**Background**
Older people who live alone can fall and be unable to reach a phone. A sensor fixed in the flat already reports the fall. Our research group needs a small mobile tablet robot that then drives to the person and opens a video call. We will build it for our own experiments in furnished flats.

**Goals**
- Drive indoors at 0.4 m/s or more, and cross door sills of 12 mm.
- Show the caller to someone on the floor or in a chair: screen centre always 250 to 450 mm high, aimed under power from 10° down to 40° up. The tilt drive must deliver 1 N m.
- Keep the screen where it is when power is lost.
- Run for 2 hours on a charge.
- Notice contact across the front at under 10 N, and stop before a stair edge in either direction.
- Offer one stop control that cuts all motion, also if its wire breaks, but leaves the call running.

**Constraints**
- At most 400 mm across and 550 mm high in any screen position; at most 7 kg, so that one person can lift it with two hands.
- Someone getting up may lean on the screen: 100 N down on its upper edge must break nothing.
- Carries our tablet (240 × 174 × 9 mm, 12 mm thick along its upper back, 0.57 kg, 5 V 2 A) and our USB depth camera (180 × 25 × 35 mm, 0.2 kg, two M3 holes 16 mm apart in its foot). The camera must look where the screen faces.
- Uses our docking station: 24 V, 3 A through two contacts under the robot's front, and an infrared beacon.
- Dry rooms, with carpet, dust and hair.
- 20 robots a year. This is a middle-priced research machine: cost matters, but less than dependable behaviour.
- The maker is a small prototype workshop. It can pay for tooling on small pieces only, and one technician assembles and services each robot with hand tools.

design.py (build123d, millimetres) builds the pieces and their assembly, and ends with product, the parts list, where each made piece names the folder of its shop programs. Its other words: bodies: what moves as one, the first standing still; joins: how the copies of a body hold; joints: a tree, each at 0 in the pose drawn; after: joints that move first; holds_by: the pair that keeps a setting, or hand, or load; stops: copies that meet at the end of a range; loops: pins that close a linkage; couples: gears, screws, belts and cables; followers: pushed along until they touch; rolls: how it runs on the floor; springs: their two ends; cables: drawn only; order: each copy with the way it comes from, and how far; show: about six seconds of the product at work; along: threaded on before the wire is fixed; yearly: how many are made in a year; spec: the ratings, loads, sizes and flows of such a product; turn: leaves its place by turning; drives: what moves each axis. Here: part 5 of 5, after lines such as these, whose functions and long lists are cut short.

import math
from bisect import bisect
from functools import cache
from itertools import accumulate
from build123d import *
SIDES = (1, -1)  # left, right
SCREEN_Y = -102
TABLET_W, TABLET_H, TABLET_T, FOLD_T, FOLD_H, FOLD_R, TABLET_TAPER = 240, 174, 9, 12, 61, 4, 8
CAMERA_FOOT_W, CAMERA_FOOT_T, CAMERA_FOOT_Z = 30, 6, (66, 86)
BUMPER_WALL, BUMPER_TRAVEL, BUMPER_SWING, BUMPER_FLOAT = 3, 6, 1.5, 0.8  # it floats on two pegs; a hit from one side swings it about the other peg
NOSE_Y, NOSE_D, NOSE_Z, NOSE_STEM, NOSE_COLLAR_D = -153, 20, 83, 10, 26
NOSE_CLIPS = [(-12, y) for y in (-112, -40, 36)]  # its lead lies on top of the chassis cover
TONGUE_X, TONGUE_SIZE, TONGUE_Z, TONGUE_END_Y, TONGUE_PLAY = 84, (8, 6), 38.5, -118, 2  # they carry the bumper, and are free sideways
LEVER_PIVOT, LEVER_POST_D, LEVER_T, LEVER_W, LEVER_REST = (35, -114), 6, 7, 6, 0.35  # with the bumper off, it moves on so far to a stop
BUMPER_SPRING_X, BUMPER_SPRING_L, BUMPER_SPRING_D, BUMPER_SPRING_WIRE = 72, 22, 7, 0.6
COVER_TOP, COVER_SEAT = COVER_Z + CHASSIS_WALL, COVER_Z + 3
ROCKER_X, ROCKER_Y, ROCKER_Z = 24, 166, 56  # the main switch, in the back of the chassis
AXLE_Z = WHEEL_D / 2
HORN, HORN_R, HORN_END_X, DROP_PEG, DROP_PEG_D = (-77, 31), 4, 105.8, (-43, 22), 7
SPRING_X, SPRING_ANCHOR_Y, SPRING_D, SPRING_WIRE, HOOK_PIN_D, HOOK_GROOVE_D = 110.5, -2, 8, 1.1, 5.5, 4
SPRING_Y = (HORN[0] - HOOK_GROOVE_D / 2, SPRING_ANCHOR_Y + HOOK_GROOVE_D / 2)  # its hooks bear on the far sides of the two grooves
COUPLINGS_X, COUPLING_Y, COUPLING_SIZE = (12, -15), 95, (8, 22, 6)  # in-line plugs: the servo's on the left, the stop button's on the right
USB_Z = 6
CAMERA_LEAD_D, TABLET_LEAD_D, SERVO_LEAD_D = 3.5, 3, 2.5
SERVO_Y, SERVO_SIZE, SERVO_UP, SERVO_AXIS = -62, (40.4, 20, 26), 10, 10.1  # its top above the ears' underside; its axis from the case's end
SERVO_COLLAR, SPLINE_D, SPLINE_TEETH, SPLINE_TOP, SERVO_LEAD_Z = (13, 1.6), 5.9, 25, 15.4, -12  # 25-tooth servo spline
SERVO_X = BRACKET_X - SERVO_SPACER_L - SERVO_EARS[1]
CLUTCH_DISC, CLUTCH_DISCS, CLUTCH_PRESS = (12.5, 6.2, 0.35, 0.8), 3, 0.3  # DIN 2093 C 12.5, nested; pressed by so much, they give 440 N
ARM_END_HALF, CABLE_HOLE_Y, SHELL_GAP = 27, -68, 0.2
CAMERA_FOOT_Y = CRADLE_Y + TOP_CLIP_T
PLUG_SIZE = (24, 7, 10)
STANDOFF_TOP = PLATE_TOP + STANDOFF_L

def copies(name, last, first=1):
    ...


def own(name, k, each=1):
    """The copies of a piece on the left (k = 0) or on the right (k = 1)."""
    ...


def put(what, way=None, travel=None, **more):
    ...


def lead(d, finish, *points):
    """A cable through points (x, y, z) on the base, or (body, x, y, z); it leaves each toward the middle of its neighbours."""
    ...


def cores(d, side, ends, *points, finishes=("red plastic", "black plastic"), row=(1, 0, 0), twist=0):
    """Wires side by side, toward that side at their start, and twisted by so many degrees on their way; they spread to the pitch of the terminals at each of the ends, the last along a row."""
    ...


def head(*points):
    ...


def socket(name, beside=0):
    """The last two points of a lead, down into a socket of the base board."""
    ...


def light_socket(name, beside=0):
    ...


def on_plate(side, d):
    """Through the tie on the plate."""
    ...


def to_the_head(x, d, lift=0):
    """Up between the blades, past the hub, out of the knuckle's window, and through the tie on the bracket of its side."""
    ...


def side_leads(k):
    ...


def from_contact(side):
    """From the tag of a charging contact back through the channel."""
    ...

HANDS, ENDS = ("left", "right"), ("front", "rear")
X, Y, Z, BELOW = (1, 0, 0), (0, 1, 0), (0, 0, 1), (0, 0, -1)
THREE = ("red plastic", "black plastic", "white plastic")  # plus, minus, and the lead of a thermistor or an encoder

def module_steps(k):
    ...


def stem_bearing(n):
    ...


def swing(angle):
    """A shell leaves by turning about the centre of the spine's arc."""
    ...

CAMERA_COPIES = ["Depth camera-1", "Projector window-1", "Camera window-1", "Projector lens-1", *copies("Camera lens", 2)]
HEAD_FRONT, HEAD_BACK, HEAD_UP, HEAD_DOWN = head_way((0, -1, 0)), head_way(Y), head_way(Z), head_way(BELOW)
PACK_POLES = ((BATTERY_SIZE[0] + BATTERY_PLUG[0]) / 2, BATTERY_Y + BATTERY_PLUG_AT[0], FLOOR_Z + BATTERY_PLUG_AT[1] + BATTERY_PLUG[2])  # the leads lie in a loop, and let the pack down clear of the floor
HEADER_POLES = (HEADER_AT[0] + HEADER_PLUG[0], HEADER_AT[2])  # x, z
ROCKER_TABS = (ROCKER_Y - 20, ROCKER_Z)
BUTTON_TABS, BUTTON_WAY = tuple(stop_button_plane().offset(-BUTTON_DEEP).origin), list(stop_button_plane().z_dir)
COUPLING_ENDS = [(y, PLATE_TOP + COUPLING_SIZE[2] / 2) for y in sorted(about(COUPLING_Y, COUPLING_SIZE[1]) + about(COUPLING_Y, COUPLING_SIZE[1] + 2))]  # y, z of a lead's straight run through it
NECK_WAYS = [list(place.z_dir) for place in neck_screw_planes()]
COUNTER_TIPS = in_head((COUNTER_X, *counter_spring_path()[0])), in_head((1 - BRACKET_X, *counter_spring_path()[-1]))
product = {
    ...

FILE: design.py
    "springs": [
        *[{"copy": f"Suspension spring-{k + 1}", "from": [f"{HANDS[k]} arm", [s * SPRING_X, SPRING_Y[0], AXLE_Z + HORN[1]]], "to": ["base", [s * SPRING_X, SPRING_Y[1], AXLE_Z + HORN[1]]]} for k, s in enumerate(SIDES)],
        *[{"copy": f"Bumper spring-{k + 1}", "from": [f"{HANDS[k]} lever", [s * BUMPER_SPRING_X, LEVER_PIVOT[1] + LEVER_W / 2, TONGUE_Z]], "to": ["base", [s * BUMPER_SPRING_X, LEVER_PIVOT[1] + LEVER_W / 2 + BUMPER_SPRING_L, TONGUE_Z]]} for k, s in enumerate(SIDES)],
        {"copy": "Counter spring-1", "from": ["base", COUNTER_TIPS[0]], "to": ["head", COUNTER_TIPS[1]]},
    ],
    "drives": [
        # 64 to 1 at 75 %, greased: rated at 0.0063 N m of the motor; the peak is its 0.022 N m at the 2 A that the bridges allow
        *[{"joint": f"{hand} wheel", "by": [f"Wheel motor-{k + 1}", f"Motor shaft-{k + 1}"], "rated": 0.3, "peak": 1, "speed": 780, "brake": False} for k, hand in enumerate(HANDS)],
        # 1.3 to 1 or more through the link, at 93 %: rated at a third of the servo's 2.5 N m; the peak is what the clutch passes
        # the servo's own sensor sets the angle; the tablet's accelerometer shows a slip, and one sweep against both stops slips the clutch back
        {"joint": "tilt", "by": ["Tilt servo-1", "Servo output-1"], "rated": 1, "peak": 2.2, "speed": 60, "brake": False},
    ],
    "rolls": {"along": [0, -1, 0], "wheels": [["left wheel", "Tyre-1"], ["right wheel", "Tyre-2"], ["front roller", "Roller-1"], ["rear roller", "Roller-2"]]},
    # Rails:
    #   battery, 14.4 V 4.5 Ah: its own resettable fuse, an 8 A fuse, the main switch, and a cut-off that opens under 11.8 V, and stays open until the robot is docked or switched on anew
    #   dock, 24 V 3 A, through the contacts and a 5 A fuse: a NiMH charger gives the pack 1.5 A, also when it is flat or switched off, and ends the charge by itself
    #   motor rail, 14.4 V 5.7 A peak: cut-off, the stop button's transistor, two DRV8871 bridges and the servo's converter; the stop button cuts only this rail
    #   servo rail, 7.4 V 3 A, from the motor rail through a TPS5430 on the base board
    #   system rail, 12 to 24 V 2.1 A: from the dock through a diode, or else from the cut-off, so that the docked robot takes nothing from its pack
    #   logic, 5 V 0.2 A, from the system rail through the regulator of the base board
    #   payload socket: the system rail through a switch that is open until the controller shuts it, and that it opens again at 12.6 V
    #   5 V 5 A converter, from the payload socket: computer (1 A), camera through its USB lead (0.5 A), tablet (2 A)
    #   12 V 1 A converter, from the payload socket: light board, three LED strips (0.35 A)
    # Each motor: two wires and its encoder's lead to its motor socket. Two cliff sensors, the bumper switch and the drop switch
    # of each side: that side's sensor socket. Each rear cliff sensor: a socket of its own. Dock receiver: nose socket. Computer: serial socket, and a serial line to the light board.
    # Tilt servo, with its angle sensor: servo socket, through the left coupling; its pulse comes from the computer, by the serial socket.
    # Stop button: stop socket, through the right coupling. The controller reads the motor rail, and after a stop it drives only on a new order.
    # The leads of encoders, cliff sensors, dock receiver, servo and serial lines have three or four cores; each is drawn as one, to one pole
    # Each drop switch's pair has a two-pole plug beside its module, which is not drawn
    "cables": [
        *side_leads(0),
        *side_leads(1),
        *cores(2.2, X, (2.5, 4), PACK_POLES, (28, 29.5, 41.5), (28, 27, 45), (28.5, 22, 47), (29, 14, 46.5), (29.5, 7.5, 48.5), (29.5, 4.5, 55), (29.5, 7.5, 61), (30, 14, 63),
               (31, 30, 63), (31.5, 44, 63), (29.5, 51, 63), (22, 56, 62), (12, 56, 56), *socket("battery"), finishes=THREE),
        *cores(2.2, X, (7, 4), (ROCKER_X + 3.5, *ROCKER_TABS), (26, 130, 57), (12, 100, 60), (-2, 66, 58), *socket("main"), finishes=THREE[:1] * 2),
        *cores(1.2, X, (6, 2), BUTTON_TABS, (-21, 138, 213), (-21, 138, 190), (-21, 126, 130), (-17, 119, 90), *[(COUPLINGS_X[1], *end) for end in COUPLING_ENDS[::-1]],
               (-12.5, 74, 79), (-4, 70, 78.5), (2, 69, 79.5), (8, 68, 82.5), (13, 67, 79), (13, 68, 68), (2, 78, 62), (-14, 86, 57), *socket("stop"), finishes=THREE[:1] * 2),
        lead(1.6, "black plastic", ("bumper", 0, NOSE_Y, NOSE_Z - 6), ("bumper", 3, -150, 73.5), (18, -139, 72.5), (14, -127, 72), (-4, -130, 72),
             *[(x, y + step, COVER_TOP + 1.2) for x, y in NOSE_CLIPS for step in (-6, 6)], (-15, 55, 69), (-30, 76, 62), (-49, 92, 57), *socket("nose")),
        lead(2, "red plastic", *from_contact(1), (44, 60, 62), (51, 88, 58), *socket("dock", -2)),
        lead(2, "black plastic", *from_contact(-1), (-38, 48, 57), (-22, 78, 63), (20, 94, 64), (47, 97, 58), *socket("dock", 2)),
        *cores(2, X, (4, 5), *socket("payload")[::-1], (31, 79, 58), (22, 66, 68), (21, 64, 80), (36, 56, 88), (52, 48, 88), (55, 41, 88)),
        *cores(1.4, X, (5, 5), (55, 41, 91), (46, 48, 92), (0, 43, 92.5), (-46, 45, 91), (-55, 41, 90)),
        lead(2, "white plastic", *socket("serial")[::-1], (-33, 108, 58), (4, 80, 61), (15, 64, 71), (16, 62, 83), (30, 54, 92), (62, 54, 91), (74, 36, 91), (74, -14, 91), (58, -31, 89), (46, -32, 88), (HEADER_POLES[0], -32, HEADER_POLES[1])),
        *cores(1.6, X, (5, 2.5), (55, -9, 88), (55, -22, 85), (53, -48, 86), (47, -63, 87.5), (HEADER_POLES[0], -66, HEADER_POLES[1]), row=Y),
        *cores(1.4, (-1, 0, 0), (5, 2.5), (-55, -9, 88), (-53, -17, 86), (-42, -13, 81), (-40, 15, 81), (-40.5, 36, 89), (-41.5, 47, 93), *light_socket("supply"), twist=-120),  # red on pole 1
        lead(2, "white plastic", (HEADER_POLES[0], -37, HEADER_POLES[1]), (46, -37, 88), (61, -35, 88), (77, -14, 88), (77, 38, 88), (62, 57, 88), (30, 48, 90), (0, 39, 92), (-22, 45, 93), *light_socket("signal", -2)),
        *cores(1.2, X, (2, 1.3), *light_socket("left")[::-1], (-12, 80, 93), (20, 86, 90), (52, 104, 85), (90, 107, 84), (110, 105, 87), (114, 103, 93), (120, 99, 95)),
        *cores(1.2, X, (2, 1.3), *light_socket("right")[::-1], (-45, 81, 89), (-49, 88, 86), (-56, 102, 85), (-90, 107, 84), (-110, 105, 87), (-114, 103, 93), (-120, 99, 95)),
        *cores(1.2, X, (2, 1.3), *light_socket("floor")[::-1], (-24, 76, 93), (2, 73, 93), (16, 70, 84), (17, 71, 70), (6, 90, 65), (-42, 116, 61), (-54, 136, 42), (-57, 150, 30.5), (-57, 159, 30), (-51, 161, 30)),
        # the three leads of the head are threaded down the finished neck, the camera's with its plug first, and are held only at their two open ends
        lead(CAMERA_LEAD_D, "black rubber", (1, 30.5, STANDOFF_TOP + USB_Z), (0, 56, 86), *on_plate(-1, CAMERA_LEAD_D), *to_the_head(-5, CAMERA_LEAD_D),
             *head((-14, -54, -12), (-14, -60, 0), (-13, -63, 12), (-3.5, -68, 24), (-1, -76, 48), (0, CAMERA_FOOT_Y + CAMERA_FOOT_T / 2, CAMERA_FOOT_Z[0]))),
        lead(SERVO_LEAD_D, "black rubber", *socket("servo")[::-1], (-34, 101, 58), (-2, 72, 59), (11, 60, 63), (17.5, 61.5, 72), (18, 64.5, 80.5), (14, 73, 83), *[(COUPLINGS_X[0], *end) for end in COUPLING_ENDS],
             (9, 113.5, 82), (7, 119, 87), *to_the_head(7, SERVO_LEAD_D, 2), *head((12, -54, -13), (11, -66, -15), (9, -77, -13), (5, -82, -7), (-3, -82, -2), (-7, -77, 0), (SERVO_X + SERVO_LEAD_Z, SERVO_Y - SERVO_AXIS, 0))),
        lead(TABLET_LEAD_D, "black rubber", (58, -9, 88), (59, -15, 87), (67, -21, 85), (76, -16, 84), (77, -4, 84), (72, 40, 84), (44, 70, 84), (20, 74, 89), (6, 78, 84), *on_plate(1, TABLET_LEAD_D), *to_the_head(3.5, TABLET_LEAD_D, -1.5),
             *head((13, -52, -16.5), (4, CABLE_HOLE_Y + 1, -24), (0, -56, -46), (-7, -26, -62), (-10, -6, -86), (-10, -22, -113), (-6, -59, -123), (-1, -89, -114), (0, SCREEN_Y + TABLET_T / 2, -TABLET_H / 2 - PLUG_SIZE[2] - 4))),
    ],
    "order": [
        *module_steps(0),
        *module_steps(1),
        *[{"group": f"{end} caster", "steps": [put(own("Caster fork", k)), put(own("Caster stem", k), Z, 15), put(own("Roller", k), BELOW, 35), put(own("Roller pin", k), X, 25)]} for k, end in enumerate(ENDS)],
        {"group": "cover", "steps": [put("Chassis cover-1"), put("Battery pad-1", BELOW, 30)]},
        {"group": "bumper", "steps": [put("Bumper-1"), put(["Dock receiver lens-1", "Dock receiver cap-1"], Z, 12)]},
        {"group": "left blade", "steps": [put("Spine blade left-1"), put("Stop nut-1", (-1, 0, 0), 6)]},
        {"group": "hub", "steps": [put("Hinge hub-1"), *[put(f"Hinge bush-{k + 1}", (s, 0, 0), 12) for k, s in enumerate(SIDES)]]},
        {"group": "spine", "steps": [
            put("Spine blade right-1"), put("Stop nut-2", X, 6), put("@hub", X, 10), put(copies("Spine tie", 2), X, 10), put(own("Tie screw with thread lock", 1, 2), (-1, 0, 0), 12),
            put("@left blade", X, 10), put(own("Tie screw with thread lock", 0, 2), X, 12)]},
        {"group": "plate", "steps": [
            put("Adapter plate-1"), put(copies("Plate nut", 8), BELOW, 6),
            put("Grommet-1", Z, 10),  # it goes in folded, and springs open
            put(copies("Standoff", 12), Z, 8), put(["Computer-1", "Converter 5 V-1", "Converter 12 V-1", "Light board-1"], Z, 10), put(copies("Standoff screw with thread lock", 12), Z, 20),
            put("@spine", Z, 20), put(copies("Foot screw with thread lock", 4), Z, 12), put("Header plug-1", X, 12), put(copies("Lead coupling", 2), Z, 10)]},
        {"group": "skirt", "steps": [put("Skirt-1"), put(copies("Skirt magnet", 4), Z, 6), put(copies("LED strip", 2), Z, 6)]},
        {"group": "shell", "steps": [
            put("Ring-1"), put(copies("Ring insert", 6), BELOW, 10), *[put(f"Neck insert-{k + 1}", way, 10) for k, way in enumerate(NECK_WAYS)],
            put(["Light panel left-1", "Light panel right-1"], BELOW, 40), put("@skirt", BELOW, 20),
            put(copies("Ring sleeve", 6), BELOW, 6), put(copies("Ring washer", 6), BELOW, 6), put(copies("Ring screw with thread lock", 6), BELOW, 12)]},
        {"group": "neck", "steps": [put("Neck-1"), put(["Stop button-1", "Stop button head-1"], BUTTON_WAY, 25), put("Stop button nut-1", path=[[-30 * v for v in BUTTON_WAY], [10, 0, -50]])]},
        {"group": "tilt drive", "steps": [
            put("Head bracket left-1"), put(copies("Servo spacer", 4), (-1, 0, 0), 10), put(["Tilt servo-1", "Servo output-1"], (-1, 0, 0), 20), put(copies("Servo screw with nylon patch", 4), (-1, 0, 0), 35)]},
        {"group": "clutch", "steps": [put("Clutch crank-1"), *[put(name, X, 10) for name in (*copies("Clutch disc spring", CLUTCH_DISCS), "Clutch bush-1")]]},
        {"group": "head", "steps": [  # the tablet is laid straight onto its pads, and the clips follow
            put("Cradle-1"), put(copies("Cradle nut", 6), HEAD_FRONT, 6), put(["Upper pad-1", "Lower pad-1"], HEAD_FRONT, 10), put(["Tablet-1", "Tablet display-1"], HEAD_FRONT, 20),
            put(copies("Tablet clip", 2), HEAD_DOWN, 35), put(copies("Clip screw with thread lock", 4), HEAD_BACK, 10), put("Top clip-1", HEAD_UP, 30),
            put(CAMERA_COPIES, HEAD_BACK, 20), put(copies("Camera screw with nylon patch", 2), HEAD_BACK, 14), put("Tablet plug-1", HEAD_DOWN, 15)]},
        {"group": "deck", "steps": [put("Deck-1"), put(copies("Deck magnet", 4), BELOW, 6)]},
        put("Chassis tub-1"),
        put(copies("Post insert", 4), Z, 10),
        *[put(stem_bearing(n), BELOW, 45) for n in (1, 3)],
        *[put(f"@{end} caster", BELOW, 60) for end in ENDS],  # a hollow anvil backs the lower inner ring, through the empty upper seat
        *[put(stem_bearing(n), Z, 15) for n in (2, 4)],  # pressed on both rings at once, with the fork backed from below
        put(copies("Stem clip", 2), (-1, 0, 0), 12),
        put(copies("Charging contact", 2), BELOW, 15),
        put(copies("Contact screw", 2), BELOW, 12),
        put(copies("Cliff sensor", 6), Z, 25),
        put(copies("Switch nut bar", 4, 3), path=[[0, 8, 0], [0, 0, 40]]),
        *[put(own("Bumper switch", k) + own("Bumper switch lever", k), Z, 15) for k in (0, 1)],
        put(copies("Switch washer", 8, 5), Z, 5),
        put(copies("Switch screw with thread lock", 8, 5), Z, 18),
        put(copies("Bumper lever", 2), Z, 35),
        put(copies("Bumper spring", 2), Z, 15),
        put("Base board-1", Z, 40),
        put(copies("Base board screw", 4), Z, 15),
        put("Floor light strip-1", Y, 10),
        put(["Main switch-1", "Main switch rocker-1"], Y, 30),  # it is wired while the chassis is open
        put("@left module", BELOW, 75),
        put("@right module", BELOW, 75),
        put(copies("Module screw", 6), BELOW, 12),
        put("@cover", Z, 40),
        put(copies("Cover screw", 4), Z, 12),
        put("@bumper", (0, -1, 0), 150),
        put("Bumper strip-1", BELOW, 12),
        put(copies("Strip screw", 6), BELOW, 12),
        put(copies("Plate spacer", 4), Z, 10),
        put("@plate", Z, 20),
        put(copies("Plate screw with thread lock", 4), Z, 20),
        put("@shell", Z, 100, turn=swing(50)),
        put(copies("Skirt sleeve", 4), Z, 20),
        put(copies("Skirt washer", 4), Z, 20),
        put(copies("Skirt screw with thread lock", 4), Z, 25),
        put("@neck", Z, 50, turn=swing(36)),
        *[put(f"Neck screw with thread lock-{k + 1}", way, 12) for k, way in enumerate(NECK_WAYS)],
        *[put(name, X, 20) for name in ("Anchor plate-1", "Anchor sleeve-1", "Stop screw with thread lock-1", "@tilt drive")],  # this screw is drawn tight once the shaft is in
        *[put(name, (-1, 0, 0), 20) for name in ("Stop sleeve-1", "Stop screw with thread lock-2", "Friction washer-1", "Head bracket right-1")],
        put("Hinge shaft-1", (-1, 0, 0), 65),
        put("Disc spring-1", X, 18),
        put("Hinge locknut-1", X, 18),
        put("Counter spring-1", (-1, 0, 0), 20),
        put("@head", HEAD_FRONT, 20),
        put(copies("Bracket screw with thread lock", 4), HEAD_BACK, 10),
        *[put(name, X, 10) for name in ("Servo horn-1", "Clutch lining-1", "@clutch")],
        put("Horn screw with thread lock-1", X, 15),  # a gauge then tries the clutch: it must slip between 1.5 and 2.1 N m
        put("Anchor sleeve-2", X, 15),
        put("Tilt link-1", X, 15),
        put(copies("Link bush", 2), X, 10),
        put("Crank washer-1", X, 10),
        put(["Crank screw with thread lock-1", "Anchor screw with thread lock-1"], X, 15),
        put("Camera plug-1", path=[[0, 15, 0], [0, 0, 100]]),
        put(["Plate cable tie-1", *copies("Head cable tie", 2)], in_place="tied"),
        *[put(f"Tilt housing {hand}-1", (s, 0, 0), 40) for hand, s in zip(HANDS, SIDES)],
        *[put([f"{place} screw with thread lock-{k + 1}" for place in ("Housing", "Cap")], (s, 0, 0), 20) for k, s in enumerate(SIDES)],
        put("Battery-1", BELOW, 50),
        put("Bottom cover-1", BELOW, 20),
        put(copies("Bottom screw", 6), BELOW, 12),
        put("@deck", path=[[0, 0, 3], [0, -12, 75]]),
    ],
    "show": [
        {"light": True, "seconds": 0.5},
        {"move": {"roll": 60, "front swivel": 180, "rear swivel": 180}, "seconds": 0.6},
        {"move": {"roll": 500}, "seconds": 1.5},
        {"move": {"bumper.slide": BUMPER_TRAVEL}, "seconds": 0.3},
        {"move": {"roll": 400, "bumper.slide": 0, "front swivel": 0, "rear swivel": 0}, "seconds": 0.7},
        {"move": {"tilt": 25, "horn": -33.5}, "seconds": 1.2},
        {"move": {"tilt": -25, "horn": 33.2}, "seconds": 1.5},
        {"move": {"tilt": 0, "horn": 0}, "seconds": 0.8},
    ],
    "spec": {
        "size": [354, 354, 480],
        "grams": 6000,
        "volts": 14.4,
        "watts": 25,
        "run_hours": 2,
        "loads": [{"joint": "tilt", "newton_metres": 1}],
    },
}
